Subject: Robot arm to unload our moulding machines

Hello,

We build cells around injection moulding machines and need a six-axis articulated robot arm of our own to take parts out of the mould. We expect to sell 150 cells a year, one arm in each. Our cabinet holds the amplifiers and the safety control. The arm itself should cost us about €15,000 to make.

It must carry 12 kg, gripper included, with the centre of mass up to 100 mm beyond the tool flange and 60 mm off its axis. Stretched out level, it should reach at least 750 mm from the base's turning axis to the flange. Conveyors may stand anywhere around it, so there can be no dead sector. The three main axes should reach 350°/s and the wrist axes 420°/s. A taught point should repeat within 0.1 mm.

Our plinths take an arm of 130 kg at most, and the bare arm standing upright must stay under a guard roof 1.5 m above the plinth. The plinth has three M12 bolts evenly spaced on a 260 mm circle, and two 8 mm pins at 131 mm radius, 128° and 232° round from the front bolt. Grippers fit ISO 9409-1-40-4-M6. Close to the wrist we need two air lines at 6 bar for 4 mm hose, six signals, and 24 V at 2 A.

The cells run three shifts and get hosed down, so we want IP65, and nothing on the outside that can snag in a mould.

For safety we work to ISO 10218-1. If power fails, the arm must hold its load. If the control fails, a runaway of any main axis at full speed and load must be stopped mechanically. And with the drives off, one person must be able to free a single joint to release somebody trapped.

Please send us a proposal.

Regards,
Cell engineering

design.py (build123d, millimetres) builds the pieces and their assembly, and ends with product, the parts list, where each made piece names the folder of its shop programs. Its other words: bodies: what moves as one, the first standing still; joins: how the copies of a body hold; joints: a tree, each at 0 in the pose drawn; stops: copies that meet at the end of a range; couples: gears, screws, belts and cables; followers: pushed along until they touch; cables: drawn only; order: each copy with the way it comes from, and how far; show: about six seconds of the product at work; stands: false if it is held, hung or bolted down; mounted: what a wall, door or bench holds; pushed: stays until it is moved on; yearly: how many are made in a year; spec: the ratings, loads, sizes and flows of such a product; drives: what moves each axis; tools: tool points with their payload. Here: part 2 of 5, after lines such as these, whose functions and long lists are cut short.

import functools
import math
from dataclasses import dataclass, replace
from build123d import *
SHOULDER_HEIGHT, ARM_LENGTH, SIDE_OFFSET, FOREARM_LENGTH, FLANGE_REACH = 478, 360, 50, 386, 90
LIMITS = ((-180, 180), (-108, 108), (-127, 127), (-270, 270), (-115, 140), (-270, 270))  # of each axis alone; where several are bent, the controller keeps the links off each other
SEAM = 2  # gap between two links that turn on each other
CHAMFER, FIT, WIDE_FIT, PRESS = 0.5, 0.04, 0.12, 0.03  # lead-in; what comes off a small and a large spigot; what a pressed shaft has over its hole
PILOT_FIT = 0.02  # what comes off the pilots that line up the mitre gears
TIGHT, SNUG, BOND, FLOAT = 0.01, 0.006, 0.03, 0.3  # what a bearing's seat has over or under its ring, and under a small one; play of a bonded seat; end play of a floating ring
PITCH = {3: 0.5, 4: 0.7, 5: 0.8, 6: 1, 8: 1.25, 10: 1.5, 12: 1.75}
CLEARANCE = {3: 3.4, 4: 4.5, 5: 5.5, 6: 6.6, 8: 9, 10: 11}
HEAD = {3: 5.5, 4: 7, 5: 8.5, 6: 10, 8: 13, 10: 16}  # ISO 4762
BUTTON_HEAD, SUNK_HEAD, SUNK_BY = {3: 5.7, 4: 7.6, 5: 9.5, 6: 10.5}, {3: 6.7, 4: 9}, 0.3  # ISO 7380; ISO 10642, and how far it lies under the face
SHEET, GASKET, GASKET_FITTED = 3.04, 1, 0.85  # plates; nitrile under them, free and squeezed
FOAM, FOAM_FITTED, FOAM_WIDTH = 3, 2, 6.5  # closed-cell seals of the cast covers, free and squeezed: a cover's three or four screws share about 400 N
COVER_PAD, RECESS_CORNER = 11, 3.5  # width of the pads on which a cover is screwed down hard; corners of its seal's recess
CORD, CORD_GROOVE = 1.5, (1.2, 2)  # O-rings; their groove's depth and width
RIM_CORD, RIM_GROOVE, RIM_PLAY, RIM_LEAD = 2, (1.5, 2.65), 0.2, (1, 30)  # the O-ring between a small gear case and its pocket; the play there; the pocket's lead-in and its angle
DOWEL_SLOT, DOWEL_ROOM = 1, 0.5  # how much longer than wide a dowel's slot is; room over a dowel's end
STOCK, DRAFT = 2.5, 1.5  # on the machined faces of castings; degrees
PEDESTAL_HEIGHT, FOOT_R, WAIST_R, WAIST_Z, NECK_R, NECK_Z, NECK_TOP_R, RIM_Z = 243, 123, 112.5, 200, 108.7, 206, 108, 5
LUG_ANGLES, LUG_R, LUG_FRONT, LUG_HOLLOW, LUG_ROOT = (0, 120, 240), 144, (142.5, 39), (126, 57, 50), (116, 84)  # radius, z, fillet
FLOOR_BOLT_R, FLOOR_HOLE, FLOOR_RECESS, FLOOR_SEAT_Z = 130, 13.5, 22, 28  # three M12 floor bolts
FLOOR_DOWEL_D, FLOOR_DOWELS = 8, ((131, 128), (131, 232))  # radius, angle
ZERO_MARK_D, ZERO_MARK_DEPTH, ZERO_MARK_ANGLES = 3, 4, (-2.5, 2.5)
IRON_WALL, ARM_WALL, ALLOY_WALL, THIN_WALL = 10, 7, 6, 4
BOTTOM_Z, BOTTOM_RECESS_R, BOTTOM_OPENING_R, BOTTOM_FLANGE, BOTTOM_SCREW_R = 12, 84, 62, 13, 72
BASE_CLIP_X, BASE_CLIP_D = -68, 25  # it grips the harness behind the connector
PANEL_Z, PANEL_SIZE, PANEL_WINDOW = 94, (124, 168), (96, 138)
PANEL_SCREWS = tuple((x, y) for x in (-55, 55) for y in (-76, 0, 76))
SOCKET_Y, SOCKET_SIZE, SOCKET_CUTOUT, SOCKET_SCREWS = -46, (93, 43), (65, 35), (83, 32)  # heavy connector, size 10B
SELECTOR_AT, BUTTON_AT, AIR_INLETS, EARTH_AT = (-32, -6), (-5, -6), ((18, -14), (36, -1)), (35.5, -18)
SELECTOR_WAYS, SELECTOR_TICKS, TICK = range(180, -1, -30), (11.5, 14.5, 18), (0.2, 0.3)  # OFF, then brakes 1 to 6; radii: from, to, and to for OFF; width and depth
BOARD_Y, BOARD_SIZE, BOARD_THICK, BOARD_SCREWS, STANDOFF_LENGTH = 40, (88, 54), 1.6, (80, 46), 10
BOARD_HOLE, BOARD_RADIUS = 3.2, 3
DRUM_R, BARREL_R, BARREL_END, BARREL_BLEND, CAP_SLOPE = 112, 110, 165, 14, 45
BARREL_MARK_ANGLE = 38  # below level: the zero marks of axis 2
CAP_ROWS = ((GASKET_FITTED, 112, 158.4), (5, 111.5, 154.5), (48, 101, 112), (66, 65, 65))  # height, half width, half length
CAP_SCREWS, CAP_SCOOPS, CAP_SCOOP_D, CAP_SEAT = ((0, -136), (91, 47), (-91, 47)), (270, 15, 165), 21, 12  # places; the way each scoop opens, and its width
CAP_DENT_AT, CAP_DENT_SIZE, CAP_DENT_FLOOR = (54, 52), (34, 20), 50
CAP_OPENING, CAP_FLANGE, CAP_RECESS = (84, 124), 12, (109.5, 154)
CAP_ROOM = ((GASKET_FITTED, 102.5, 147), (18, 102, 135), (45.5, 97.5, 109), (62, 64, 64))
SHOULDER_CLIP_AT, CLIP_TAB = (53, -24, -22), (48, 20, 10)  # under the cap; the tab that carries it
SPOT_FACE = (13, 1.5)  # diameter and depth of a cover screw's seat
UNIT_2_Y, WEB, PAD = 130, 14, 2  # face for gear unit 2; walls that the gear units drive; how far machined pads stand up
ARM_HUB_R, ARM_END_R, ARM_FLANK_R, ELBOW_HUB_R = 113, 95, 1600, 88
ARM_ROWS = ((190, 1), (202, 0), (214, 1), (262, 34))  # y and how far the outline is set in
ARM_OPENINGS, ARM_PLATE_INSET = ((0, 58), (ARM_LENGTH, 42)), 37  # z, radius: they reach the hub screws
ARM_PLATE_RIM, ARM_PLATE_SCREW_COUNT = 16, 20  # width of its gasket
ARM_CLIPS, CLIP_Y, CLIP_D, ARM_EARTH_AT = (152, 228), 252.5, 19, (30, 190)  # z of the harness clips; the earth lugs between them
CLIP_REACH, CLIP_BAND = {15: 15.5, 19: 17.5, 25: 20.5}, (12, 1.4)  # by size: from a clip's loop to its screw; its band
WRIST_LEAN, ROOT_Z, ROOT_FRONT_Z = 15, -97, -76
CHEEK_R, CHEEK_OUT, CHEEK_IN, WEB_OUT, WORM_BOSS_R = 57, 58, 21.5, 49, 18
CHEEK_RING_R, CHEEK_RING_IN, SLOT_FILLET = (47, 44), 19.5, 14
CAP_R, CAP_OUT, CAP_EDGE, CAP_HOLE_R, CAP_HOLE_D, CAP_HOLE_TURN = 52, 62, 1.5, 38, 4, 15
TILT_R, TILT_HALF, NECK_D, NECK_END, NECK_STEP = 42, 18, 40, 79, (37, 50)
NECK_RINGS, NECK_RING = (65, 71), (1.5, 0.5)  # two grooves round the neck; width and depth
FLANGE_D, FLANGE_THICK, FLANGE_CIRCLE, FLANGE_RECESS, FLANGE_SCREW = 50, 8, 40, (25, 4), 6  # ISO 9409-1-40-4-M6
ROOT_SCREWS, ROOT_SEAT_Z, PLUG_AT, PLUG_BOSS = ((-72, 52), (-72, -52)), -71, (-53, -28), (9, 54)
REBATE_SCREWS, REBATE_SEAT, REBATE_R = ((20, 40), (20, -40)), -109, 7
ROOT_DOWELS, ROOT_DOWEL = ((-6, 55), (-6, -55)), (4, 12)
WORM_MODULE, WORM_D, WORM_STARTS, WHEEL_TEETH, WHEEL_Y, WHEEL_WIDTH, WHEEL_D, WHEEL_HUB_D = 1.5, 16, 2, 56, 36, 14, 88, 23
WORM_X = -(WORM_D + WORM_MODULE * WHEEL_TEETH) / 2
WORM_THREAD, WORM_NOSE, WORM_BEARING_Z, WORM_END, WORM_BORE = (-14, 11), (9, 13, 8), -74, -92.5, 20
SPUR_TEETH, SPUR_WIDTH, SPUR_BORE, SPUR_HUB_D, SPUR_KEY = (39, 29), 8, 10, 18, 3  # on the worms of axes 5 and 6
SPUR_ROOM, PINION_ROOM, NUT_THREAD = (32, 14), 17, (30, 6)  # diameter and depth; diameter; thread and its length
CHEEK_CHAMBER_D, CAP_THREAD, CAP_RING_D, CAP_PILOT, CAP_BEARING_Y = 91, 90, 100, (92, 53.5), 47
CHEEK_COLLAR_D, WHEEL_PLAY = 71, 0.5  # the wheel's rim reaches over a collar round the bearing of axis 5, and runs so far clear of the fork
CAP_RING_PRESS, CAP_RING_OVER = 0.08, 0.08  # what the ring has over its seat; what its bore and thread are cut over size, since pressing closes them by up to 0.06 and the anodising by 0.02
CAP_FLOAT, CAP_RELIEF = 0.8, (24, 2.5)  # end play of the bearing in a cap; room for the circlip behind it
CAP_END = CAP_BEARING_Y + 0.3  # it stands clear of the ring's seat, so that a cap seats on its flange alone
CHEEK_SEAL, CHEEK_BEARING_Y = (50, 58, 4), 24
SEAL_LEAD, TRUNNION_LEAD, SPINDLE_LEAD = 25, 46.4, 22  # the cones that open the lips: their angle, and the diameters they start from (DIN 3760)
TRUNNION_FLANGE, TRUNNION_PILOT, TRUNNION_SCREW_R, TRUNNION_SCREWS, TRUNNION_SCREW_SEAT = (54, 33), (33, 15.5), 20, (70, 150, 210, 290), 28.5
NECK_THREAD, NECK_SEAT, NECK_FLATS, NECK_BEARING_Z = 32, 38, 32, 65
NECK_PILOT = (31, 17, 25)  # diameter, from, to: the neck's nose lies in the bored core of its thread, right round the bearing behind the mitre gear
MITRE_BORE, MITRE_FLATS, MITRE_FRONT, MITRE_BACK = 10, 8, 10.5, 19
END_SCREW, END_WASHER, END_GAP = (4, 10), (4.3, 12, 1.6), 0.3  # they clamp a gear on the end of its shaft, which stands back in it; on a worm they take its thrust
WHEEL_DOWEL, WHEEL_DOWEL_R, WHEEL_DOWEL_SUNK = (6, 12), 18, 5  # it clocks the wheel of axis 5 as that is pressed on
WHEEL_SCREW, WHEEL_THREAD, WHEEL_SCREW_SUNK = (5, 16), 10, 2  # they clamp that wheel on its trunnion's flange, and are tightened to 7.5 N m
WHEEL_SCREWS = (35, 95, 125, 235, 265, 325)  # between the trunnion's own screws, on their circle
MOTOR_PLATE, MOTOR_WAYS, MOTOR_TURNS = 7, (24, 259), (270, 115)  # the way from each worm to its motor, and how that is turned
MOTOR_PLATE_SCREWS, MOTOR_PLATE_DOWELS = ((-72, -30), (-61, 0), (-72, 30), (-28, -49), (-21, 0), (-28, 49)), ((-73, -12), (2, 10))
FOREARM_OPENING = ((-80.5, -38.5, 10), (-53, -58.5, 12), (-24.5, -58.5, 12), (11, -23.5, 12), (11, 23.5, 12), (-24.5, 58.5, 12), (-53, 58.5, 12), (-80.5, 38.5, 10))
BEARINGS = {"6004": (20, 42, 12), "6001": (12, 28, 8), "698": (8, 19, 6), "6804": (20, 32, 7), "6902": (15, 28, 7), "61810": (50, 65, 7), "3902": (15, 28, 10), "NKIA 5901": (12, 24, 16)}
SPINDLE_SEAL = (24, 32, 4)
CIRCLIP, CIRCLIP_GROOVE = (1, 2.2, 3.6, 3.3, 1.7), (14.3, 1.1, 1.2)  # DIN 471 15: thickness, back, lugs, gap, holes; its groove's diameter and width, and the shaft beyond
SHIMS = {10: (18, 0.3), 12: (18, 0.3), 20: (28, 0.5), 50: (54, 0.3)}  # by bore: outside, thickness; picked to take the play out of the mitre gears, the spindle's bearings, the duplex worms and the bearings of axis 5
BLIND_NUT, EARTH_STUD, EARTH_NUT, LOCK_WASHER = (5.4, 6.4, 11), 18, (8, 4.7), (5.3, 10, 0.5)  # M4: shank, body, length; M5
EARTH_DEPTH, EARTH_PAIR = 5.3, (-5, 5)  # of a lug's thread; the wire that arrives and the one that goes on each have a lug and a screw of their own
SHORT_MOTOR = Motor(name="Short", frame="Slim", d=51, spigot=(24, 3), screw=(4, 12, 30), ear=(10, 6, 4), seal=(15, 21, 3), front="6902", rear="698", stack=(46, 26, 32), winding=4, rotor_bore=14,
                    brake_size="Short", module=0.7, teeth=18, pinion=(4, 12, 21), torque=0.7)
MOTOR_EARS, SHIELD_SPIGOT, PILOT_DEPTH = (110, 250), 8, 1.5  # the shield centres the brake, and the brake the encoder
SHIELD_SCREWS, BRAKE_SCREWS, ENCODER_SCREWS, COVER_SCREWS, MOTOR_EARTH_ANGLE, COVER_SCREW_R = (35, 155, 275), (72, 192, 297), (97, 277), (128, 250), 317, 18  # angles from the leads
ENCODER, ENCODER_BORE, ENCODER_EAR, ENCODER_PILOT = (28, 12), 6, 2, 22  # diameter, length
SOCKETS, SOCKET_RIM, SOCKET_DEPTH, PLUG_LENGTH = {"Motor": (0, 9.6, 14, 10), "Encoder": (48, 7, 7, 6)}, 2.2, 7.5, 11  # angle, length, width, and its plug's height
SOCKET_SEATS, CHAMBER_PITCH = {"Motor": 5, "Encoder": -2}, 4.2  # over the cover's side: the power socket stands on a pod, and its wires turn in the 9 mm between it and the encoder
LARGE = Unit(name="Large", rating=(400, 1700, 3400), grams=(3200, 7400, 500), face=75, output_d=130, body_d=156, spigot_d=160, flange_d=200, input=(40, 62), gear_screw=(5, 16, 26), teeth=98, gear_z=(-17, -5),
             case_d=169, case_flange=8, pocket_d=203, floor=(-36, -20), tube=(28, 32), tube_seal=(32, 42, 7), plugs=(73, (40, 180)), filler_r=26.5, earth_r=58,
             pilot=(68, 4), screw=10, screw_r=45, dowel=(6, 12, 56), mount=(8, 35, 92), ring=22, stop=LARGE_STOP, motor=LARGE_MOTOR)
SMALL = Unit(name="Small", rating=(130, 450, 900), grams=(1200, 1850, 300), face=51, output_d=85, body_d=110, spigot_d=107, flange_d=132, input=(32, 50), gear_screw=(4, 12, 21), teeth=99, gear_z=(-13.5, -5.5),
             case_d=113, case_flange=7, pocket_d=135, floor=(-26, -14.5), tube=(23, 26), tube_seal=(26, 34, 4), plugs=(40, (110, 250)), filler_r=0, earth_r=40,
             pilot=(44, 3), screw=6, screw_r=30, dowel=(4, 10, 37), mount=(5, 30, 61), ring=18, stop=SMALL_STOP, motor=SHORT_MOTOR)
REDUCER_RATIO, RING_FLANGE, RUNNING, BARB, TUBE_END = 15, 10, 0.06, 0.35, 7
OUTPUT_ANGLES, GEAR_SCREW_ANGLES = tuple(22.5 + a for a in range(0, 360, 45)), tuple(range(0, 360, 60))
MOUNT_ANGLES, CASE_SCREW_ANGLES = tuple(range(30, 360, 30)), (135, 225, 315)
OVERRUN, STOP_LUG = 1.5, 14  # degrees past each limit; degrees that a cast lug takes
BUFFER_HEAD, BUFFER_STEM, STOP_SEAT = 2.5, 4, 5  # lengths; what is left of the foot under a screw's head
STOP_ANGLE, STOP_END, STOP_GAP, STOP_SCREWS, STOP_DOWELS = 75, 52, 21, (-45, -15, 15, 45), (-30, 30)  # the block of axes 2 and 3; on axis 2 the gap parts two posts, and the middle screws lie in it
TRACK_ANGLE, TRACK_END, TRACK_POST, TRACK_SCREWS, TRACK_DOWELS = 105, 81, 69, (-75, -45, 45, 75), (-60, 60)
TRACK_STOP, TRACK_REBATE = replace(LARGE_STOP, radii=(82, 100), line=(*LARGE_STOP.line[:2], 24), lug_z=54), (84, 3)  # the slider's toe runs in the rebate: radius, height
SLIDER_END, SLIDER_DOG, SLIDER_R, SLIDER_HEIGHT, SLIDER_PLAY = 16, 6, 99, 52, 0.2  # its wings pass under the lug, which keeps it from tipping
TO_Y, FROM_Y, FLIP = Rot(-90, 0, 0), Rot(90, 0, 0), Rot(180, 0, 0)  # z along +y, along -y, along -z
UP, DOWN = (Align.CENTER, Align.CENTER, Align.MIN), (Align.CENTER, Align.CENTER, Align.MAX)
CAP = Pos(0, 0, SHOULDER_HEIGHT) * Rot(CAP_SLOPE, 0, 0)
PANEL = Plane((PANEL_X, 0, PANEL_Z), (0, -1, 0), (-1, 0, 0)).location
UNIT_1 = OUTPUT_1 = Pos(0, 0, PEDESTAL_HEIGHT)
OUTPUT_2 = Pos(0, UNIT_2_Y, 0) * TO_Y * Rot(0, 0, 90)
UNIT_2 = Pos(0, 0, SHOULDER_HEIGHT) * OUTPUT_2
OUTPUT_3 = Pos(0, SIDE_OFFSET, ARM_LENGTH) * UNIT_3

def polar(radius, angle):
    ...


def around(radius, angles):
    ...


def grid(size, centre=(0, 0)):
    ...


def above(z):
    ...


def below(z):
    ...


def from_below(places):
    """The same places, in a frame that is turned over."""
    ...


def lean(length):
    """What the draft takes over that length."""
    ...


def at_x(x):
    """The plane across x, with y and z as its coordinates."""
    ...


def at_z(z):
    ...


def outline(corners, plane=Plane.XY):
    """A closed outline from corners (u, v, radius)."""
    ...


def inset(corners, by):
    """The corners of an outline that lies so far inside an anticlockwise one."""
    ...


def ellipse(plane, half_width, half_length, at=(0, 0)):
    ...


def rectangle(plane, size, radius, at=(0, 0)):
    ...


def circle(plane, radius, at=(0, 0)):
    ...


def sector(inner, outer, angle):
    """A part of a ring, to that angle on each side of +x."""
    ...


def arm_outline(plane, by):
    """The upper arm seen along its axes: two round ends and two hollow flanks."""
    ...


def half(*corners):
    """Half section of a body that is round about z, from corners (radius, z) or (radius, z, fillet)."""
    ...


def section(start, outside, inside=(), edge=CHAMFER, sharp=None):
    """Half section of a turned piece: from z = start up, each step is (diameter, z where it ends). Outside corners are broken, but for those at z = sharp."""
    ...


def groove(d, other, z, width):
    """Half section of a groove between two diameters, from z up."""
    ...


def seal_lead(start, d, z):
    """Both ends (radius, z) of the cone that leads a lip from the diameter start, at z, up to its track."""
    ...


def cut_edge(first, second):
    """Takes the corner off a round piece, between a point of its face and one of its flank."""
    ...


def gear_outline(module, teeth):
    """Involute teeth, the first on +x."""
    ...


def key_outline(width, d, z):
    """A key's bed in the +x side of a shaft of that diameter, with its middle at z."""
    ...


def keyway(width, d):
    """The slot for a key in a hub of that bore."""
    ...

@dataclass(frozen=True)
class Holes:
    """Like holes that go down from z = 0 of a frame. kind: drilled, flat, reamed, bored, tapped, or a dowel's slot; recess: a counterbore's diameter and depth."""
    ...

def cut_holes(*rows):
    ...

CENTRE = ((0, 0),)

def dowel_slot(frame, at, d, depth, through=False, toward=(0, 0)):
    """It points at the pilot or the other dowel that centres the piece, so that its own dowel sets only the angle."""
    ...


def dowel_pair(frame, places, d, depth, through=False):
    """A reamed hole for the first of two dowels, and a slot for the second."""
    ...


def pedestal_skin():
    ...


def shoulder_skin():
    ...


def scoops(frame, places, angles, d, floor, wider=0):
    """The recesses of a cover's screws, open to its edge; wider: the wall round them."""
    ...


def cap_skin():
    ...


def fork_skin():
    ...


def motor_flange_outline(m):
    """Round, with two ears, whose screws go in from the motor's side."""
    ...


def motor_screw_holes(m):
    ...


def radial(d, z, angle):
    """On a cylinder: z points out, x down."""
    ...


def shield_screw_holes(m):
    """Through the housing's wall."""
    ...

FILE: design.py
def make_motor_housing(m):
    outside = BEARINGS[m.front][1]
    with BuildPart() as housing:
        extrude(motor_flange_outline(m) - circle(Plane.XY, m.d / 2 - 1), -m.ear[1])
        revolve(section(m.housing_end, ((m.d, 0), (m.spigot[0] - FIT, m.spigot[1])),
                        ((m.stack[0], m.stack_top), (m.stack[0] - 3, m.front_z - 1), (outside + BOND, m.lip_z - 2), (m.seal[1] - 1, m.lip_z), (m.seal[1], m.spigot[1])), sharp=m.lip_z - 2), Axis.Z)
        cut_holes(motor_screw_holes(m), *shield_screw_holes(m))
    return housing.part


def motor_shield_holes(m):
    """Tapped for the brake; a way for the winding's leads; tapped for the screws in the housing."""
    length = m.shield_top - m.brake_top
    return (Holes(below(-length), around(m.brake[0] / 2 - 3.5, [-a for a in BRAKE_SCREWS]), 3, 7, "tapped"), Holes(below(-length - PILOT_DEPTH), ((m.lead_r, 0),), 4, length + PILOT_DEPTH, through=True),
            *(Holes(radial(m.stack[0], -SHIELD_SPIGOT / 2, angle), CENTRE, 3, 7, "tapped") for angle in SHIELD_SCREWS))


def make_motor_shield(m):
    """Slides into the housing, over the leads and the floating rear bearing; its inner face is z = 0, and the leads stand at +x."""
    (_, outside, width), floor = BEARINGS[m.rear], m.brake_top - m.shield_top
    with BuildPart() as shield:
        revolve(section(floor - PILOT_DEPTH, ((m.d - 4, -SHIELD_SPIGOT - 2), (m.d, -SHIELD_SPIGOT), (m.stack[0] - FIT, 0)), ((m.brake[0] + FIT, floor), (outside - 4, -width - FLOAT), (outside, 0)), 0.3), Axis.Z)
        cut_holes(*motor_shield_holes(m))
    return shield.part


def make_motor_shaft(m):
    front, rear, (neck, start, end) = BEARINGS[m.front][0], BEARINGS[m.rear][0], m.pinion
    with BuildPart() as shaft:
        revolve(section(m.encoder_top - ENCODER[1] + 2, ((ENCODER_BORE - FIT, m.encoder_top), (rear - FIT, m.shield_top - BEARINGS[m.rear][2] - 1), (rear + SNUG, m.shield_top), (rear + 3, m.stack_z),
                                                       (m.rotor_bore - FIT, m.stack_top), (m.rotor_bore + 4, m.front_z), (front + TIGHT, neck), (m.module * (m.teeth - 3), end)), edge=0.3), Axis.Z)
        extrude(above(start) * gear_outline(m.module, m.teeth), end - start, dir=(0, 0, 1))
        fillet([edge for edge in shaft.edges().filter_by(GeomType.CIRCLE).filter_by_position(Axis.Z, neck, neck) if edge.radius < m.module * m.teeth / 2], 1)  # the hob runs out over the neck
        extrude(rectangle(at_x(rear / 2 - 1), (2 * rear, m.brake[1] + 1), 0.1, (0, m.brake_top - (m.brake[1] + 1) / 2)), 1, mode=Mode.SUBTRACT)  # flat for the brake disc
        cut_holes(*centre_holes(shaft.part))
    return shaft.part


def centre_holes(shaft):
    box = shaft.bounding_box()
    return Holes(above(box.max.Z), CENTRE, 1, 1.2, sink=2.4), Holes(below(box.min.Z), CENTRE, 1, 1.2, sink=2.4)


def socket_frame(m, kind):
    """Its seat in the side of the motor's cover: z points out, x to the rear."""
    return radial(m.d + 2 * SOCKET_SEATS[kind], m.encoder_top - 7.4, SOCKETS[kind][0])


def socket_outline(kind, wider=0, z=0):
    _, length, width, _ = SOCKETS[kind]
    return rectangle(at_z(z), (length + 2 * wider, width + 2 * wider), 1 + wider / 2)


def make_motor_cover(m):
    """A cup over brake and encoder, which stands on two posts of its own. Its end is z = 0."""
    length, post, bore = m.housing_end - 2 - m.cover_end, m.encoder_top - m.cover_end, m.d / 2 - 1.7
    sockets = {kind: above(-m.cover_end) * socket_frame(m, kind) for kind in SOCKETS}
    with BuildPart() as room:
        revolve(half((0, 2), (bore, 2, 1), (bore, length), (0, length)), Axis.Z)
        with Locations(*around(COVER_SCREW_R, COVER_SCREWS)):
            Cylinder(3.5, post, align=UP, mode=Mode.SUBTRACT)
        extrude(sockets["Encoder"] * socket_outline("Encoder", 2, -1.5), 4, mode=Mode.SUBTRACT)
    with BuildPart() as cover:
        revolve(half((0, 0), (m.d / 2, 0, 1), (m.d / 2, length), (0, length)), Axis.Z)
        extrude(sockets["Motor"] * socket_outline("Motor", 1.6), -SOCKET_DEPTH)
        add(room.part, mode=Mode.SUBTRACT)
        extrude(sockets["Encoder"] * socket_outline("Encoder", 0.8), 1 - SOCKET_SEATS["Encoder"], mode=Mode.SUBTRACT)
        for kind, frame in sockets.items():
            extrude(frame * socket_outline(kind, 0.1), -SOCKET_DEPTH, mode=Mode.SUBTRACT)
        cut_holes(Holes(below(0), around(COVER_SCREW_R, [-a for a in COVER_SCREWS]), CLEARANCE[3], post, through=True))
    return cover.part


# ================================================================ gear units
def motor_seat_holes(m, frame, thick):
    """Where a motor lies on a wall: the bore for its spigot, and the seat of its O-ring."""
    return Holes(frame, CENTRE, m.spigot[0], thick, "bored", True), Holes(frame, CENTRE, m.spigot[0] + 2 * CORD_GROOVE[1], CORD_GROOVE[0], "flat")


def case_holes(u):
    """Blind threads for the motor, its spigot and O-ring, oil plugs, the earth screws; the screws into the link, and those that close the unit."""
    m, thick, floor, motor = u.motor, u.floor[1] - u.floor[0], below(u.floor[0]), Pos(u.distance, 0, u.floor[0]) * FLIP
    return (Holes(motor, around(m.screw[2], MOTOR_EARS), m.screw[0], m.screw[1] - m.ear[1] + round(1.7 * PITCH[m.screw[0]], 1), "tapped"), *motor_seat_holes(m, motor, thick),
            Holes(floor, around(*u.plugs), 8, thick, "tapped", True, fine=1), Holes(floor, tuple((-u.earth_r, y) for y in EARTH_PAIR), 3, EARTH_DEPTH, "tapped"),
            Holes(above(u.case_flange), around(u.mount[2], MOUNT_ANGLES), CLEARANCE[u.mount[0]], u.case_flange, through=True),
            Holes(above(u.case_flange), around(u.mount[2], CASE_SCREW_ANGLES), 4, u.case_flange, "tapped", True))


def rim_groove(u):
    """Diameter, from and to, of the groove in a case whose motor stands out past the reducer's flange; its rim then fills the pocket."""
    if u.distance + u.motor.d / 2 > u.flange_d / 2:
        return u.pocket_d - RIM_PLAY - 2 * RIM_GROOVE[0], 1.5, 1.5 + RIM_GROOVE[1]
    return None


def rim_d(u):
    return u.pocket_d - RIM_PLAY if rim_groove(u) else u.flange_d


def make_gear_case(u):
    with BuildPart() as case:
        revolve(section(u.floor[0], ((u.case_d - WIDE_FIT, 0), (rim_d(u), u.case_flange)),
                        ((u.tube[1] + 3, u.floor[1] - u.tube_seal[2]), (u.tube_seal[1], u.floor[1]), (u.spigot_d, u.case_flange))), Axis.Z)
        if rim := rim_groove(u):
            revolve(groove(rim[0], rim_d(u), rim[1], RIM_GROOVE[1]), Axis.Z, mode=Mode.SUBTRACT)
        cut_holes(*case_holes(u))
    return case.part


def centre_gear_holes(u):
    """For the reducer's pilot, and for the screws."""
    (d, _, r), width = u.gear_screw, u.gear_z[1] - u.gear_z[0]
    return Holes(above(width), CENTRE, u.input[0], width, "bored", True), Holes(below(0), around(r, GEAR_SCREW_ANGLES), CLEARANCE[d], width, through=True, recess=(HEAD[d] + 0.5, d + 0.4))


def make_centre_gear(u):
    with BuildPart() as gear:
        extrude(gear_outline(u.motor.module, u.teeth), u.gear_z[1] - u.gear_z[0], dir=(0, 0, 1))
        cut_holes(*centre_gear_holes(u))
    return gear.part


def make_cable_tube(u):
    """Pressed into the reducer's output; the case's seal runs on its hardened and ground lower end."""
    (bore, d), start, end = u.tube, u.floor[0] - TUBE_END, u.top + TUBE_END
    with BuildPart() as tube:
        revolve(section(start, ((d - 1, start + 3), (d - 1 - 2 * BARB, start + 6), (d - FIT, u.top - 13), (d + PRESS, u.top - 3), (d + 4, u.top), (d - 1, end - 6), (d - 1 - 2 * BARB, end - 3), (d - 1, end)),
                        ((bore, end),), 0.3), Axis.Z)
    return tube.part


def make_cable_bush(u):
    """A flared mouth that keeps the harness off the steel; its bead snaps into the cable tube's groove."""
    bore, d = u.tube[0] - 1, u.tube[1]
    head = (d - 1 + FIT) / 2
    with BuildPart() as bush:
        revolve(half((bore / 2 + 3, -4), (d / 2 + 2, -4), (d / 2 + 2, 5.5), (d / 2, 5.5), (head - BARB, 4), (head - BARB, 3.1), (head, 3.1), (head, 0), (bore / 2, 0), (bore / 2, -4, 2.5)), Axis.Z)
    return bush.part


# ================================================================ end stops
def stop_lug(u, stop, angle, wall):
    """Cast in the link on a reducer's output, and joined to both its wall and its web."""
    return Solid.extrude((Rot(0, 0, angle) * above(stop.lug_z) * sector(u.body_d / 2 + 3, wall + 4, STOP_LUG / 2)).face(), (0, 0, u.face + PAD + 1 - stop.lug_z))


def lug_angle(limits):
    """Of the lug that meets a block: it stands opposite when its axis is in the middle of its range."""
    return STOP_ANGLE + 180 - sum(limits) / 2


def free_angle(number):
    """What an axis leaves of a turn on each side of its stop's middle; on axis 1 it is negative."""
    low, high = LIMITS[number - 1]
    return 180 - (high - low) / 2 - OVERRUN - STOP_LUG / 2


def sleeve_seats(stop, meets, outward):
    """In the posts' faces, for sleeves that are met at that angle on each side; outward is 1 if they point away from each other, else -1."""
    r, ahead, height = stop.line
    return [Holes(Rot(0, 0, side * (meets - outward * stop.nose)) * Pos(r, -side * outward * ahead, height) * Rot(-90 * side * outward, 0, 0), CENTRE, *stop.seat, "flat") for side in (-1, 1)]


def block_seats(u, number):
    return sleeve_seats(u.stop, free_angle(number), 1)


def foot_holes(u, screws, dowels):
    """At those angles: from above for the screws, and from below for the dowels."""
    (d, _, r), foot = u.mount, u.stop.foot
    return (Holes(above(foot), around(r, screws), CLEARANCE[d], foot, through=True, recess=(HEAD[d] + 0.5, foot - STOP_SEAT)),
            *dowel_pair(below(0), from_below(around(r, dowels)), u.stop.dowel[0], u.stop.dowel[1] / 2 + DOWEL_ROOM))


def make_stop_block(u, number):
    stop, seats = u.stop, block_seats(u, number)
    with BuildPart() as block:
        extrude(sector(*stop.radii, STOP_END), stop.line[2] + stop.over)
        for seat in seats:
            split(bisect_by=Plane(seat.frame), keep=Keep.BOTTOM)
        extrude(sector(*stop.radii, STOP_END), stop.foot)
        if number == 2:
            extrude(above(stop.foot) * sector(stop.radii[0] - 5, stop.radii[1] + 5, STOP_GAP), stop.line[2] + stop.over, dir=(0, 0, 1), mode=Mode.SUBTRACT)
        cut_holes(*seats, *foot_holes(u, STOP_SCREWS, STOP_DOWELS))
    return block.part


SLIDER_TRAVEL = SLIDER_DOG - free_angle(1)
TRACK_SEATS = sleeve_seats(TRACK_STOP, SLIDER_TRAVEL + SLIDER_END, -1)


def track_pockets():
    """From below, over the heads of the screws that it bridges."""
    def pockets(d, angles):
        return Holes(below(0), around(LARGE.mount[2], [TRACK_ANGLE - a for a in angles if abs(a - TRACK_ANGLE) < TRACK_SCREWS[2]]), HEAD[d] + 1, d + 1, "flat")
    return pockets(LARGE.mount[0], MOUNT_ANGLES), pockets(4, CASE_SCREW_ANGLES)


def make_stop_track():
    stop = TRACK_STOP
    with BuildPart() as post:
        extrude(sector(*stop.radii, TRACK_POST), stop.line[2] + stop.over)
        split(bisect_by=Plane(TRACK_SEATS[1].frame), keep=Keep.BOTTOM)
    with BuildPart() as track:
        extrude(sector(*stop.radii, TRACK_END), stop.foot)
        add([post.part, post.part.mirror(Plane.XZ)])
        Cylinder(*TRACK_REBATE, align=UP, mode=Mode.SUBTRACT)
        cut_holes(*TRACK_SEATS, *foot_holes(LARGE, TRACK_SCREWS, TRACK_DOWELS), *track_pockets())
    return track.part


def slider_outline(angle):
    return sector(LARGE.body_d / 2 + SLIDER_PLAY, SLIDER_R, angle)


def slider_hook():
    """Radius and height of its toe, and of the skirt that hangs between the track and the reducer; the toe's underside is z = 0."""
    return (TRACK_REBATE[0] - SLIDER_PLAY, TRACK_REBATE[1] - 2 * SLIDER_PLAY), (TRACK_STOP.radii[0] - SLIDER_PLAY, TRACK_STOP.foot - SLIDER_PLAY)


def make_stop_slider():
    (toe_r, toe), (skirt_r, skirt) = slider_hook()
    with BuildPart() as slider:
        extrude(slider_outline(SLIDER_END), TRACK_STOP.line[2] + TRACK_STOP.over)
        extrude(slider_outline(SLIDER_DOG), SLIDER_HEIGHT)
        revolve(half((toe_r, 0), (SLIDER_R + 1, 0), (SLIDER_R + 1, skirt), (skirt_r, skirt), (skirt_r, toe), (toe_r, toe)), Axis.Z, mode=Mode.SUBTRACT)
    return slider.part


def make_crush_sleeve(u):
    d, wall, length = u.stop.sleeve
    with BuildPart() as sleeve:
        revolve(groove(d - 2 * wall, d, 0, length), Axis.Z)
    return sleeve.part


# ================================================================ seats of the gear units in the links
def mount_holes(u, frame):
    """In the link that carries a gear unit: its pilot bore, room for its motor, and its threads."""
    return (Holes(frame, CENTRE, u.case_d, u.ring, "bored", True), Holes(frame, ((u.distance, 0),), u.motor.d + 1.5, u.ring, "flat", True),
            Holes(frame, around(u.mount[2], MOUNT_ANGLES), u.mount[0], u.ring + round(2.1 * PITCH[u.mount[0]], 1), "tapped"))


def hub_holes(u, frame, thick):
    """In the link on a gear unit's output: the pilot bore, holes for its screws, and the slot for its dowel."""
    face = frame * below(u.face)
    return (Holes(face, CENTRE, u.pilot[0], thick, "bored", True), Holes(face, around(u.screw_r, OUTPUT_ANGLES), CLEARANCE[u.screw], thick, through=True),
            dowel_slot(face, (u.dowel[2], 0), u.dowel[0], 5))


# ================================================================ wrist
SIDES = (FROM_Y, TO_Y)  # the near cheek drives axis 5, the far one axis 6
WORM_PLACES = ((WORM_X, -WHEEL_Y), (WORM_X, WHEEL_Y))
MOTOR_PLACES = tuple((x + u, y + v) for (x, y), teeth, way in zip(WORM_PLACES, SPUR_TEETH, MOTOR_WAYS) for u, v in [polar(SHORT_MOTOR.module * (SHORT_MOTOR.teeth + teeth) / 2, way)])

CHEEK_BEARING_TO, CROSS_BEARING_TO = CHEEK_BEARING_Y + BEARINGS["61810"][2], MITRE_BACK + BEARINGS["3902"][2]
SPINDLE_BEARING_TO, CAP_BEARING_TO = MITRE_BACK + BEARINGS["NKIA 5901"][2], CAP_BEARING_Y + BEARINGS["6902"][2]
NOSE_Z, SHAFT_END, NUT_Z, WORM_SHOULDER = WORM_THREAD[1] + 1.5, MITRE_FRONT + END_GAP, ROOT_Z + SPUR_ROOM[1], WORM_BEARING_Z + BEARINGS["3902"][2]
CHAMBER_FLOOR, WHEEL_START = CHEEK_BEARING_TO + 0.5, WHEEL_Y - WHEEL_WIDTH / 2


def fork_worm_holes():
    """From the root: room for pinions, spur wheels and worms; the threads of the bearing nuts, and the seats of both bearings."""
    root, at = below(ROOT_Z), WORM_PLACES
    nuts = Holes(below(NUT_Z), at, NUT_THREAD[0], NUT_THREAD[1] + 0.5, "tapped", fine=1)
    seat = NUT_Z + nuts.drilled
    return (Holes(root, from_below(MOTOR_PLACES), PINION_ROOM, SPUR_ROOM[1], "flat"), Holes(root, at, *SPUR_ROOM, "flat"), Holes(root, at, WORM_BORE, NOSE_Z - 0.5 - ROOT_Z, "flat"),
            nuts, Holes(below(seat), at, BEARINGS["3902"][1], WORM_SHOULDER + SHIMS[20][1] - seat, "bored"),
            Holes(root, at, WORM_NOSE[1] - PRESS, NOSE_Z + WORM_NOSE[2] - ROOT_Z, "reamed"))


def fork_root_holes():
    """Screws and dowels: for the motor plate, and for the forearm."""
    root = below(ROOT_Z)
    return (Holes(root, MOTOR_PLATE_SCREWS, 4, 10, "tapped"), Holes(root, from_below(MOTOR_PLATE_DOWELS), ROOT_DOWEL[0], 7, "reamed"),
            Holes(root, REBATE_SCREWS, 6, 15, "tapped"), Holes(root, ROOT_DOWELS, ROOT_DOWEL[0], 7, "reamed"))


def fork_screw_holes():
    pocket = 45
    return Holes(above(ROOT_SEAT_Z + pocket), ROOT_SCREWS, CLEARANCE[6], pocket + ROOT_SEAT_Z - ROOT_Z, through=True, recess=(13, pocket))


def fork_plug_holes():
    sunk = CHEEK_OUT - PLUG_BOSS[1] + 2
    return [Holes(side * above(CHEEK_OUT), ((PLUG_AT[0], way * PLUG_AT[1]),), 8, sunk + 10, "tapped", recess=(14, sunk), fine=1) for side, way in zip(SIDES, (1, -1))]


def cheek_holes(side):
    """From outside: the seat of the cap's ring, the wheel's chamber, and the seats of the bearing and the seal of axis 5."""
    outside, floor = side * above(CHEEK_OUT), CHAMBER_FLOOR
    return (Holes(outside, CENTRE, CAP_RING_D, CHEEK_OUT - CAP_BEARING_Y, "bored"), Holes(outside, CENTRE, CHEEK_CHAMBER_D, CHEEK_OUT - floor, "flat"),
            Holes(side * above(floor), CENTRE, BEARINGS["61810"][1] + BOND, floor - CHEEK_BEARING_Y, "bored"), Holes(side * above(CHEEK_BEARING_Y), CENTRE, CHEEK_SEAL[1], CHEEK_BEARING_Y - CHEEK_RING_IN, "bored", True))


OIL_WAY = CHEEK_OUT - WHEEL_Y + 5  # it opens into the worm's bore


def make_wrist_fork():
    with BuildPart() as fork:
        add(fork_skin())
        for side, plug in zip(SIDES, fork_plug_holes()):
            cut_holes(*cheek_holes(side), plug, Holes(plug.frame, plug.at, plug.core, OIL_WAY))
            revolve(side * groove(CHEEK_COLLAR_D, CHEEK_CHAMBER_D, WHEEL_START - WHEEL_PLAY, WHEEL_WIDTH / 2), Axis.Y, mode=Mode.SUBTRACT)  # room for the wheel's rim
        cut_holes(*fork_worm_holes(), *fork_root_holes(), fork_screw_holes())
    return fork.part


def make_cap_ring():
    """Pressed into a cheek with retaining compound: it has the cap's thread, and the land of its O-ring."""
    with BuildPart() as ring:
        revolve(section(CAP_BEARING_Y, ((CAP_RING_D + CAP_RING_PRESS, CHEEK_OUT),), ((CAP_THREAD + CAP_RING_OVER, CAP_PILOT[1] - 0.5), (CAP_PILOT[0] + CAP_RING_OVER, CHEEK_OUT))), Axis.Z)
    return ring.part


def cap_wrench_holes():
    return Holes(above(CAP_OUT), around(CAP_HOLE_R, (0, 180)), CAP_HOLE_D, 4)


def make_cheek_cap():
    """It goes in with anti-seize paste; its bearing floats."""
    seat, floor = BEARINGS["6902"][1] + 2 * TIGHT, CAP_BEARING_TO + CAP_FLOAT
    with BuildPart() as cap:
        revolve(section(CAP_END, ((CAP_THREAD, CAP_PILOT[1]), (CAP_PILOT[0] - FIT, CHEEK_OUT), (2 * CAP_R, CAP_OUT)), ((seat, floor), (CAP_RELIEF[0], floor + CAP_RELIEF[1]), (0, CAP_OUT))), Axis.Z)
        cut_edge((CAP_R - CAP_EDGE, CAP_OUT), (CAP_R, CAP_OUT - CAP_EDGE))
        revolve(groove(CAP_THREAD - 1.6, CAP_THREAD, CAP_PILOT[1] - 2, 2), Axis.Z, mode=Mode.SUBTRACT)
        revolve(groove(CAP_PILOT[0] - 2 * CORD_GROOVE[0], CAP_PILOT[0], CAP_PILOT[1] + 1.5, CORD_GROOVE[1]), Axis.Z, mode=Mode.SUBTRACT)
        cut_holes(cap_wrench_holes())
    return cap.part


def tilting_body_holes(side):
    """For a trunnion: its four screws and a dowel. The piece's axis is z, its neck points along +x."""
    face = side * above(TILT_HALF)
    return Holes(face, around(TRUNNION_SCREW_R, TRUNNION_SCREWS), 4, 12.5, "tapped"), dowel_slot(face, (-TRUNNION_SCREW_R, 0), 4, 6)


def neck_holes():
    """The neck's pilot bore, and the thread in its mouth."""
    seat = Rot(0, 90, 0) * above(NECK_SEAT)
    return Holes(seat, CENTRE, NECK_PILOT[0], NECK_SEAT, "flat"), Holes(seat, CENTRE, NECK_THREAD, NECK_SEAT - NECK_PILOT[2] + 1.5, "tapped", True, fine=1)


def make_tilting_body():
    with BuildPart() as body:
        revolve(section(-TILT_HALF, ((2 * TILT_R, TILT_HALF),), ((TRUNNION_PILOT[0], TILT_HALF),)), Axis.Z)
        split(bisect_by=at_x(NECK_SEAT), keep=Keep.BOTTOM)
        cut_holes(*tilting_body_holes(Location()), *tilting_body_holes(FLIP), *neck_holes())
    return body.part


def neck_flats():
    """Across flats, from and to: the neck is tightened on the bench, before the tilting body goes into the fork."""
    return NECK_FLATS, NECK_SEAT + 1.5, NECK_STEP[1] - 0.5


def make_neck():
    rear, front, (pilot, nose, pilot_end) = BEARINGS["NKIA 5901"][1], BEARINGS["6804"][1], NECK_PILOT
    across, start, end = neck_flats()
    with BuildPart() as neck:
        revolve(section(nose, ((pilot - PILOT_FIT, pilot_end), (NECK_THREAD, NECK_SEAT), NECK_STEP, (NECK_D, NECK_END)),
                        ((rear - TIGHT, SPINDLE_BEARING_TO), (rear - 2.5, NECK_BEARING_Z - 2), (front - 3.5, NECK_BEARING_Z), (front - TIGHT, NECK_END))), Axis.Z)
        revolve(groove(NECK_THREAD - 1.6, NECK_STEP[0], NECK_SEAT - 2, 2), Axis.Z, mode=Mode.SUBTRACT)
        for z in NECK_RINGS:
            revolve(groove(NECK_D - 2 * NECK_RING[1], NECK_D, z, NECK_RING[0]), Axis.Z, mode=Mode.SUBTRACT)
        with Locations([(way * (across / 2 + 5), 0, start) for way in (1, -1)]):
            Box(10, NECK_D, end - start, align=UP, mode=Mode.SUBTRACT)
    return neck.part


def tool_flange_holes():
    face = above(FLANGE_REACH)
    return Holes(face, around(FLANGE_CIRCLE / 2, (45, 135, 225, 315)), FLANGE_SCREW, FLANGE_THICK, "tapped", True), Holes(face, around(FLANGE_CIRCLE / 2, (90,)), FLANGE_SCREW, FLANGE_THICK, "reamed", True)


def end_screw_hole(z):
    return Holes(below(z), CENTRE, END_SCREW[0], END_SCREW[1], "tapped")


def mitre_seat():
    """The end of a shaft that carries a mitre gear: cuts two flats, and the thread of the screw that clamps it."""
    with Locations([(way * (MITRE_FLATS + MITRE_BORE) / 2, 0, MITRE_BACK) for way in (1, -1)]):
        Box(MITRE_BORE, MITRE_BORE, MITRE_BACK, align=DOWN, mode=Mode.SUBTRACT)
    cut_holes(end_screw_hole(SHAFT_END))


MITRE_SEAT = (MITRE_BORE + TIGHT, MITRE_BACK + END_GAP)  # its shoulder stands back, so that the gear clamps the bearing's inner ring
SPINDLE_STEPS = (MITRE_SEAT, (BEARINGS["NKIA 5901"][0] + TIGHT, SPINDLE_BEARING_TO + SHIMS[12][1]), (SHIMS[12][0] - 1, NECK_BEARING_Z - 2),
                 (BEARINGS["6804"][0] + TIGHT, NECK_BEARING_Z + BEARINGS["6804"][2]), (SPINDLE_SEAL[0], FLANGE_REACH - FLANGE_THICK), (FLANGE_D, FLANGE_REACH))
SPINDLE_CONE = seal_lead(SPINDLE_LEAD, SPINDLE_SEAL[0], SPINDLE_STEPS[3][1])


def make_flange_spindle():
    """Of quenched and tempered bar, like the cross shaft, and nickel-plated against rust. The seal's track is hardened and ground."""
    with BuildPart() as spindle:
        revolve(section(SHAFT_END, SPINDLE_STEPS, ((0, FLANGE_REACH - FLANGE_RECESS[1]), (FLANGE_RECESS[0], FLANGE_REACH))), Axis.Z)
        cut_edge(*SPINDLE_CONE)
        mitre_seat()
        cut_holes(*tool_flange_holes())
    return spindle.part


def trunnion_holes(top=TRUNNION_FLANGE[1]):
    return (Holes(above(top), around(TRUNNION_SCREW_R, TRUNNION_SCREWS), CLEARANCE[4], top - TILT_HALF, through=True, recess=(7.5, top - TRUNNION_SCREW_SEAT)),
            Holes(above(top), around(TRUNNION_SCREW_R, (180,)), 4, top - TILT_HALF, "reamed", True))


# Pilot, seal's track (hardened and ground), bearing's seat, flange. The sum of the two shims under the flanges takes the play out of axis 5, and their difference centres the wheels on the worms
TRUNNION_STEPS = ((TRUNNION_PILOT[0] - PILOT_FIT, TILT_HALF), (CHEEK_SEAL[0] - 0.1, CHEEK_BEARING_Y), (BEARINGS["61810"][0] + 2 * TIGHT, CHEEK_BEARING_TO + SHIMS[50][1]), TRUNNION_FLANGE)
TRUNNION_CONE = seal_lead(TRUNNION_LEAD, TRUNNION_STEPS[1][0], TILT_HALF)
WHEEL_SEAT = ((19, TRUNNION_FLANGE[1] + 0.5), (BEARINGS["6902"][0] + TIGHT, CAP_BEARING_TO + sum(CIRCLIP_GROOVE[1:])))  # collar, then wheel, bearing and circlip
DRIVE_FLANGE = (TRUNNION_FLANGE[0], WHEEL_SEAT[0][1])  # the drive trunnion has no collar: its wheel lies on the whole flange
WHEEL_KEY_Y, SPUR_KEY_Z = (WHEEL_SEAT[0][1] + CAP_BEARING_Y) / 2, (WORM_END + WORM_BEARING_Z) / 2


def circlip_groove():
    revolve(groove(CIRCLIP_GROOVE[0], WHEEL_SEAT[0][0], CAP_BEARING_TO, CIRCLIP_GROOVE[1]), Axis.Z, mode=Mode.SUBTRACT)


def wheel_dowel_holes():
    """In the drive trunnion, and in the wheels."""
    at, d = (WHEEL_DOWEL_R, 0), WHEEL_DOWEL[0]
    return Holes(above(DRIVE_FLANGE[1]), (at,), d, WHEEL_DOWEL_SUNK, "reamed"), dowel_slot(above(WHEEL_Y + WHEEL_WIDTH / 2), at, d, WHEEL_WIDTH, True)


def wheel_screw_holes():
    """In the drive trunnion, and in the wheels."""
    at, d = around(TRUNNION_SCREW_R, WHEEL_SCREWS), WHEEL_SCREW[0]
    return (Holes(above(DRIVE_FLANGE[1]), at, d, WHEEL_THREAD, "tapped"),
            Holes(above(WHEEL_Y + WHEEL_WIDTH / 2), at, CLEARANCE[d], WHEEL_WIDTH, through=True, recess=(HEAD[d] + 0.5, WHEEL_SCREW_SUNK)))


def make_drive_trunnion():
    """In the near cheek: the wheel of axis 5 is screwed to its flange."""
    with BuildPart() as trunnion:
        revolve(section(TRUNNION_PILOT[1], (*TRUNNION_STEPS[:-1], DRIVE_FLANGE, WHEEL_SEAT[1]), edge=0.3), Axis.Z)
        cut_edge(*TRUNNION_CONE)
        circlip_groove()
        cut_holes(*trunnion_holes(DRIVE_FLANGE[1]), wheel_dowel_holes()[0], wheel_screw_holes()[0])
    return trunnion.part


def make_hollow_trunnion():
    """In the far cheek: the cross shaft of axis 6 turns in it."""
    seat = BEARINGS["3902"][1]
    with BuildPart() as trunnion:
        revolve(section(TRUNNION_PILOT[1], TRUNNION_STEPS, ((seat + 1.5, MITRE_BACK - 1), (seat - TIGHT, CROSS_BEARING_TO), (seat - 4, TRUNNION_FLANGE[1])), 0.3), Axis.Z)
        cut_edge(*TRUNNION_CONE)
        cut_holes(*trunnion_holes())
    return trunnion.part


def make_cross_shaft():
    with BuildPart() as shaft:
        revolve(section(SHAFT_END, (MITRE_SEAT, (WHEEL_SEAT[1][0], CROSS_BEARING_TO), *WHEEL_SEAT), edge=0.3), Axis.Z)
        circlip_groove()
        mitre_seat()
        extrude(key_outline(5, WHEEL_SEAT[1][0], WHEEL_KEY_Y), 5, mode=Mode.SUBTRACT)
    return shaft.part


def make_spur_wheel(teeth):
    """Keyed on a worm; the end screw clamps it, and the bearing behind its hub, against the worm's shoulder."""
    length = WORM_BEARING_Z - WORM_END
    with BuildPart() as wheel:
        extrude(gear_outline(SHORT_MOTOR.module, teeth), SPUR_WIDTH, dir=(0, 0, 1))
        revolve(section(SPUR_WIDTH / 2, ((SPUR_HUB_D, length),), edge=0.3), Axis.Z)
        cut_holes(Holes(above(length), CENTRE, SPUR_BORE, length, "bored", True))
        extrude(keyway(SPUR_KEY, SPUR_BORE), length, dir=(0, 0, 1), mode=Mode.SUBTRACT)
    return wheel.part


def nut_wrench_holes():
    return Holes(below(NUT_Z), around(12.5, (0, 180)), 2, 3)


def make_bearing_nut():
    """Clamps the outer ring of a worm's bearing on its shim."""
    (d, length), outside = NUT_THREAD, BEARINGS["3902"][1]
    with BuildPart() as nut:
        revolve(section(NUT_Z, ((d, NUT_Z + length), (outside - 0.5, WORM_BEARING_Z)), ((SPUR_HUB_D + 3, NUT_Z + length), (outside - 4, WORM_BEARING_Z)), 0.3), Axis.Z)
        cut_holes(nut_wrench_holes())
    return nut.part


def motor_plate_outline():
    return outline(inset(FOREARM_OPENING, 1))


def motor_plate_holes():
    """The plate's face toward the fork is z = 0. From the motors' side: its screws and dowels; then each motor's spigot, O-ring and threads."""
    m, face = SHORT_MOTOR, below(-MOTOR_PLATE)
    motors = [Pos(*at, -MOTOR_PLATE) * Rot(0, 0, turn) * FLIP for at, turn in zip(MOTOR_PLACES, MOTOR_TURNS)]
    return (Holes(face, MOTOR_PLATE_SCREWS, CLEARANCE[4], MOTOR_PLATE, through=True, sink=SUNK_HEAD[4] + 2 * SUNK_BY), *dowel_pair(face, from_below(MOTOR_PLATE_DOWELS), ROOT_DOWEL[0], MOTOR_PLATE, True),
            *(row for frame in motors for row in (*motor_seat_holes(m, frame, MOTOR_PLATE), Holes(frame, around(m.screw[2], MOTOR_EARS), m.screw[0], MOTOR_PLATE, "tapped", True))))


def make_motor_plate():
    with BuildPart() as plate:
        extrude(motor_plate_outline(), MOTOR_PLATE, dir=(0, 0, -1))
        cut_holes(*motor_plate_holes())
    return plate.part


def make_motor_plate_gasket():
    return flat_piece(motor_plate_outline(), GASKET, (SPUR_ROOM[0], WORM_PLACES), (PINION_ROOM + 2, MOTOR_PLACES), (CLEARANCE[4], MOTOR_PLATE_SCREWS + MOTOR_PLATE_DOWELS))


# ================================================================ pedestal
def pedestal_room():
    """As the core leaves it."""
    ring, bore = PEDESTAL_HEIGHT - LARGE.ring, LARGE.case_d / 2 - STOCK
    with BuildPart() as room:
        revolve(half((0, BOTTOM_Z), (BOTTOM_OPENING_R, BOTTOM_Z), (BOTTOM_OPENING_R, BOTTOM_Z + BOTTOM_FLANGE), (BOTTOM_RECESS_R + 4, BOTTOM_Z + BOTTOM_FLANGE, 5), (BOTTOM_RECESS_R + 11, RIM_Z + IRON_WALL, 5),
                     (FOOT_R - IRON_WALL - 0.5, RIM_Z + IRON_WALL, 5), (WAIST_R - IRON_WALL + 0.5, WAIST_Z - 10, 20),
                     (NECK_R - IRON_WALL, NECK_Z, 20), (NECK_R - IRON_WALL, ring, 3), (bore, ring), (bore, PEDESTAL_HEIGHT), (0, PEDESTAL_HEIGHT)), Axis.Z)
        extrude(rectangle(Plane(PANEL), PANEL_WINDOW, 10), -50)
    return room.part


def pedestal_holes():
    """From above, from below, and in the connector pad. Four threads under the bottom gasket hold it on the mill; one then takes the harness clip."""
    top = LUG_ROOT[1]
    return ((*mount_holes(LARGE, UNIT_1), Holes(above(PEDESTAL_HEIGHT), around(NECK_TOP_R, ZERO_MARK_ANGLES), ZERO_MARK_D, ZERO_MARK_DEPTH, "flat"),
             Holes(above(top), around(FLOOR_BOLT_R, LUG_ANGLES), FLOOR_RECESS, top - FLOOR_SEAT_Z, "flat")),
            (Holes(below(0), CENTRE, 2 * BOTTOM_RECESS_R, BOTTOM_Z, "flat"), Holes(below(0), around(FLOOR_BOLT_R, LUG_ANGLES), FLOOR_HOLE, FLOOR_SEAT_Z, through=True),
             Holes(below(0), tuple(polar(*at) for at in FLOOR_DOWELS), FLOOR_DOWEL_D, 12, "reamed"), Holes(below(BOTTOM_Z), BOTTOM_SCREWS, 5, 7.5, "tapped"),
             Holes(below(BOTTOM_Z), grid((2 * BASE_CLIP_X, 2 * CLIP_REACH[BASE_CLIP_D])), 5, BOTTOM_FLANGE, "tapped", True)),
            (Holes(PANEL, PANEL_SCREWS, 5, 10, "tapped"),))


BOTTOM_SCREWS = around(BOTTOM_SCREW_R, range(30, 360, 60))


def make_pedestal():
    with BuildPart() as pedestal:
        add(pedestal_skin())
        add(pedestal_room(), mode=Mode.SUBTRACT)
        cut_holes(*(row for rows in pedestal_holes() for row in rows))
    return pedestal.part


def flat_piece(face, thickness, *holes):
    """Cut from sheet: an outline and rows of (diameter, places)."""
    with BuildPart() as piece:
        extrude(face, thickness, dir=(0, 0, 1))
        cut_holes(*(Holes(above(thickness), at, d, thickness, through=True) for d, at in holes))
    return piece.part


def make_bottom_plate():
    return flat_piece(circle(Plane.XY, BOTTOM_RECESS_R - 2), SHEET, (CLEARANCE[5], BOTTOM_SCREWS))


def make_bottom_gasket():
    return flat_piece(circle(Plane.XY, BOTTOM_RECESS_R - 2), GASKET, (CLEARANCE[5], BOTTOM_SCREWS), (2 * BOTTOM_OPENING_R + 2, CENTRE))


def panel_clinch_holes():
    """For the connector's nuts, the earth stud and the board's standoffs: all are closed, and seal their holes."""
    return tuple(Holes(above(SHEET), at, d, SHEET, through=True) for at, d in ((grid(SOCKET_SCREWS, (0, SOCKET_Y)), BLIND_NUT[0]), ((EARTH_AT,), 5), (grid(BOARD_SCREWS, (0, BOARD_Y)), 4.2)))


def keyed_circle(d, flat):
    """Round, with a flat that lies so far from the middle toward +x."""
    with BuildSketch() as sketch:
        Circle(d / 2)
        split(bisect_by=at_x(flat), keep=Keep.BOTTOM)
    return sketch.sketch


def selector_ticks():
    """Both ends of each."""
    start, end, off = SELECTOR_TICKS
    return [[Vector(SELECTOR_AT) + polar(r, angle) for r in (start, end if k else off)] for k, angle in enumerate(SELECTOR_WAYS)]


def make_connector_panel():
    face = rectangle(Plane.XY, PANEL_SIZE, 6) - rectangle(Plane.XY, SOCKET_CUTOUT, 3, (0, SOCKET_Y)) - Pos(*SELECTOR_AT) * keyed_circle(10.3, 4.4)
    with BuildPart() as panel:
        add(flat_piece(face, SHEET, (CLEARANCE[5], PANEL_SCREWS), (12.3, AIR_INLETS), (16.3, (BUTTON_AT,))))
        cut_holes(*panel_clinch_holes())
        with BuildSketch(at_z(SHEET)):
            for start, end in selector_ticks():
                SlotCenterPoint((start + end) / 2, end, TICK[0])
        extrude(amount=-TICK[1], mode=Mode.SUBTRACT)
    return panel.part


def make_panel_gasket():
    return flat_piece(rectangle(Plane.XY, PANEL_SIZE, 6) - rectangle(Plane.XY, [size + 2 for size in PANEL_WINDOW], 10), GASKET, (CLEARANCE[5], PANEL_SCREWS))


def make_interface_board():
    return flat_piece(rectangle(Plane.XY, BOARD_SIZE, BOARD_RADIUS), BOARD_THICK, (BOARD_HOLE, grid(BOARD_SCREWS)))


# ================================================================ seals of the cast covers
def cover_pads(places, angles, width=COVER_PAD):
    """From each screw out past the cover's edge. They set the squeeze of the seal, and leave the lip a narrow gap."""
    with BuildSketch() as pads, Locations([Pos(*at) * Rot(0, 0, angle) * Pos(20, 0) for at, angle in zip(places, angles)]):
        SlotCenterToCenter(40, width)
    return pads.sketch


def seal_recess(lip, places, angles):
    """Inside the lip and the pads, so that the screws stand outside the sealed room."""
    pads = cover_pads(places, angles)
    with BuildSketch() as recess:
        add(lip)
        add(pads, mode=Mode.SUBTRACT)
        fillet([corner for corner in recess.vertices() if max(lip.wire().distance_to(corner), pads.distance_to(corner)) < 0.01], RECESS_CORNER)
    return recess.sketch


def make_foam_seal(lip, inner, places, angles):
    return flat_piece(seal_recess(lip, places, angles) - (inner - cover_pads(places, angles, COVER_PAD + 2 * FOAM_WIDTH)), FOAM)


# ================================================================ shoulder
SHOULDER_WEB_Z = PEDESTAL_HEIGHT + LARGE.face


def shoulder_skirt():
    """The room under the web, round gear unit 1, with the lug of its stop."""
    r, pad, bottom = DRUM_R - IRON_WALL, LARGE.output_d / 2 + 3, PEDESTAL_HEIGHT + SEAM
    with BuildPart() as skirt:
        revolve(half((0, bottom), (r, bottom), (r, SHOULDER_WEB_Z + PAD, 6), (pad + PAD, SHOULDER_WEB_Z + PAD), (pad, SHOULDER_WEB_Z), (0, SHOULDER_WEB_Z)), Axis.Z)
        add(OUTPUT_1 * stop_lug(LARGE, TRACK_STOP, TRACK_ANGLE + 180, r), mode=Mode.SUBTRACT)
    return skirt.part


def shoulder_room():
    """Over the web."""
    r, pad, top, ring = DRUM_R - IRON_WALL, LARGE.screw_r + HEAD[LARGE.screw] / 2 + 2, SHOULDER_WEB_Z + WEB, UNIT_2_Y - LARGE.ring
    with BuildPart() as room:
        revolve(half((0, top), (pad, top), (pad + PAD, top - PAD), (r, top - PAD, 6), (r, SHOULDER_HEIGHT + 2 * r), (0, SHOULDER_HEIGHT + 2 * r)), Axis.Z)
        revolve(above(SHOULDER_HEIGHT) * outline(((0, 0), (BARREL_R - IRON_WALL, 0), (BARREL_R - IRON_WALL, ring, 3), (0, ring))), Axis((0, 0, SHOULDER_HEIGHT), (0, 1, 0)))
        split(bisect_by=Plane(CAP).offset(-CAP_FLANGE), keep=Keep.BOTTOM)
        add([CAP * Pos(*at, 1 - CAP_FLANGE) * FLIP * Solid.make_cone(9, 8, 8) for at in CAP_SCREWS], mode=Mode.SUBTRACT)
        extrude(rectangle(Plane(CAP * Pos(SHOULDER_CLIP_AT)), CLIP_TAB[:2], 4, (9 + CLIP_TAB[0] / 2, 0)), -CLIP_TAB[2], mode=Mode.SUBTRACT)
        extrude(ellipse(Plane(CAP), *CAP_OPENING), -CAP_FLANGE)
    return room.part


def unit_pocket(u, frame, depth):
    return Holes(frame * above(depth), CENTRE, u.pocket_d, depth, "bored", lead=RIM_LEAD if rim_groove(u) else (CHAMFER, 45))


def shoulder_holes():
    """From below, along the barrel, and in the cap's face."""
    bore, relief, threads = mount_holes(LARGE, UNIT_2)
    marks = Holes(Pos(0, BARREL_END, SHOULDER_HEIGHT) * TO_Y, around(BARREL_R, [BARREL_MARK_ANGLE + a for a in ZERO_MARK_ANGLES]), ZERO_MARK_D, ZERO_MARK_DEPTH, "flat")
    return (hub_holes(LARGE, OUTPUT_1, WEB), (unit_pocket(LARGE, UNIT_2, BARREL_END - UNIT_2_Y), marks, replace(bore, depth=1 - LARGE.floor[0], through=False), relief, threads),
            (Holes(CAP, CAP_SCREWS, 6, 10, "tapped"), Holes(CAP * Pos(SHOULDER_CLIP_AT), ((CLIP_REACH[CLIP_D], 0),), 5, CLIP_TAB[2], "tapped", True)))


def make_shoulder():
    with BuildPart() as shoulder:
        add(shoulder_skin())
        add([shoulder_skirt(), shoulder_room()], mode=Mode.SUBTRACT)
        cut_holes(*(row for rows in shoulder_holes() for row in rows))
    return shoulder.part


def cap_room():
    with BuildPart() as room:
        loft([ellipse(at_z(z), *size) for z, *size in CAP_ROOM], ruled=True)
        add(scoops(Location(), CAP_SCREWS, CAP_SCOOPS, CAP_SCOOP_D, -1, THIN_WALL), mode=Mode.SUBTRACT)
        loft([ellipse(at_z(CAP_DENT_FLOOR + up), CAP_DENT_SIZE[0] + out, CAP_DENT_SIZE[1] + out, CAP_DENT_AT) for up, out in ((-THIN_WALL, 2.5), (20, 5))], mode=Mode.SUBTRACT)
    return room.part


def cap_screw_holes():
    top = CAP_SEAT + SPOT_FACE[1]
    return Holes(above(top), CAP_SCREWS, CLEARANCE[6], top, through=True, recess=SPOT_FACE)


def cap_recess():
    return seal_recess(ellipse(Plane.XY, *CAP_RECESS), CAP_SCREWS, CAP_SCOOPS)

def make_shoulder_cap():
    with BuildPart() as cap:
        add(cap_skin())
        add(cap_room(), mode=Mode.SUBTRACT)
        extrude(cover_pads(CAP_SCREWS, CAP_SCOOPS) & ellipse(Plane.XY, *CAP_ROWS[0][1:]), GASKET_FITTED, dir=(0, 0, 1))
        extrude(cap_recess(), FOAM_FITTED, dir=(0, 0, 1), mode=Mode.SUBTRACT)
        cut_holes(cap_screw_holes())
    return cap.part


def make_cap_gasket():
    return make_foam_seal(ellipse(Plane.XY, *CAP_RECESS), ellipse(Plane.XY, *(size - FOAM_WIDTH for size in CAP_RECESS)), CAP_SCREWS, CAP_SCOOPS)


# ================================================================ upper arm
ARM_HUBS = ((LARGE, OUTPUT_2, BARREL_R - 8), (SMALL, OUTPUT_3, ELBOW_HUB_R - 7))  # gear unit, its frame, the pocket's radius
ARM_INSIDE = Plane.XZ.offset(-ARM_ROWS[0][0]).location
ARM_PLATE_SCREWS = tuple((round(p.X, 1), round(p.Y, 1)) for line in [arm_outline(Plane.XY, ARM_PLATE_INSET + ARM_PLATE_RIM / 2).outer_wire()] for start in [line.param_at_point(line.edges().sort_by(Axis.Y)[0] @ 0.5)]
                         for p in line.positions([(start + k / ARM_PLATE_SCREW_COUNT) % 1 for k in range(ARM_PLATE_SCREW_COUNT)]))


def hub_depth(u, frame):
    """From the end of the arm's hub to the face on which that gear unit's output lies."""
    return round(frame.position.Y + u.face - BARREL_END - SEAM, 3)


def arm_pockets():
    """Round each gear unit, with six ribs that clear its stop block, and the lug that meets it."""
    pockets = []
    for (u, frame, r), limits in zip(ARM_HUBS, LIMITS[1:]):
        pad, depth = u.output_d / 2 + 3, hub_depth(u, frame)
        with BuildPart() as pocket:
            revolve(half((0, -depth), (r, -depth), (r - lean(depth), PAD, 4), (pad + PAD, PAD), (pad, 0), (0, 0)), Axis.Z)
            for angle in range(40, 360, 60):
                loft([rectangle(Plane(Rot(0, 0, angle)).offset(z), (2 * reach, width), 2, (r + 2, 0))
                      for z, reach, width in ((u.flange_top + u.stop.line[2] + u.stop.over + 3 - u.face, 10, 5), (PAD + 1, r - u.body_d / 2 - 2, 7))], mode=Mode.SUBTRACT)
            add(above(-u.face) * stop_lug(u, u.stop, lug_angle(limits), r), mode=Mode.SUBTRACT)
        pockets.append(frame * above(u.face) * pocket.part)
    return pockets
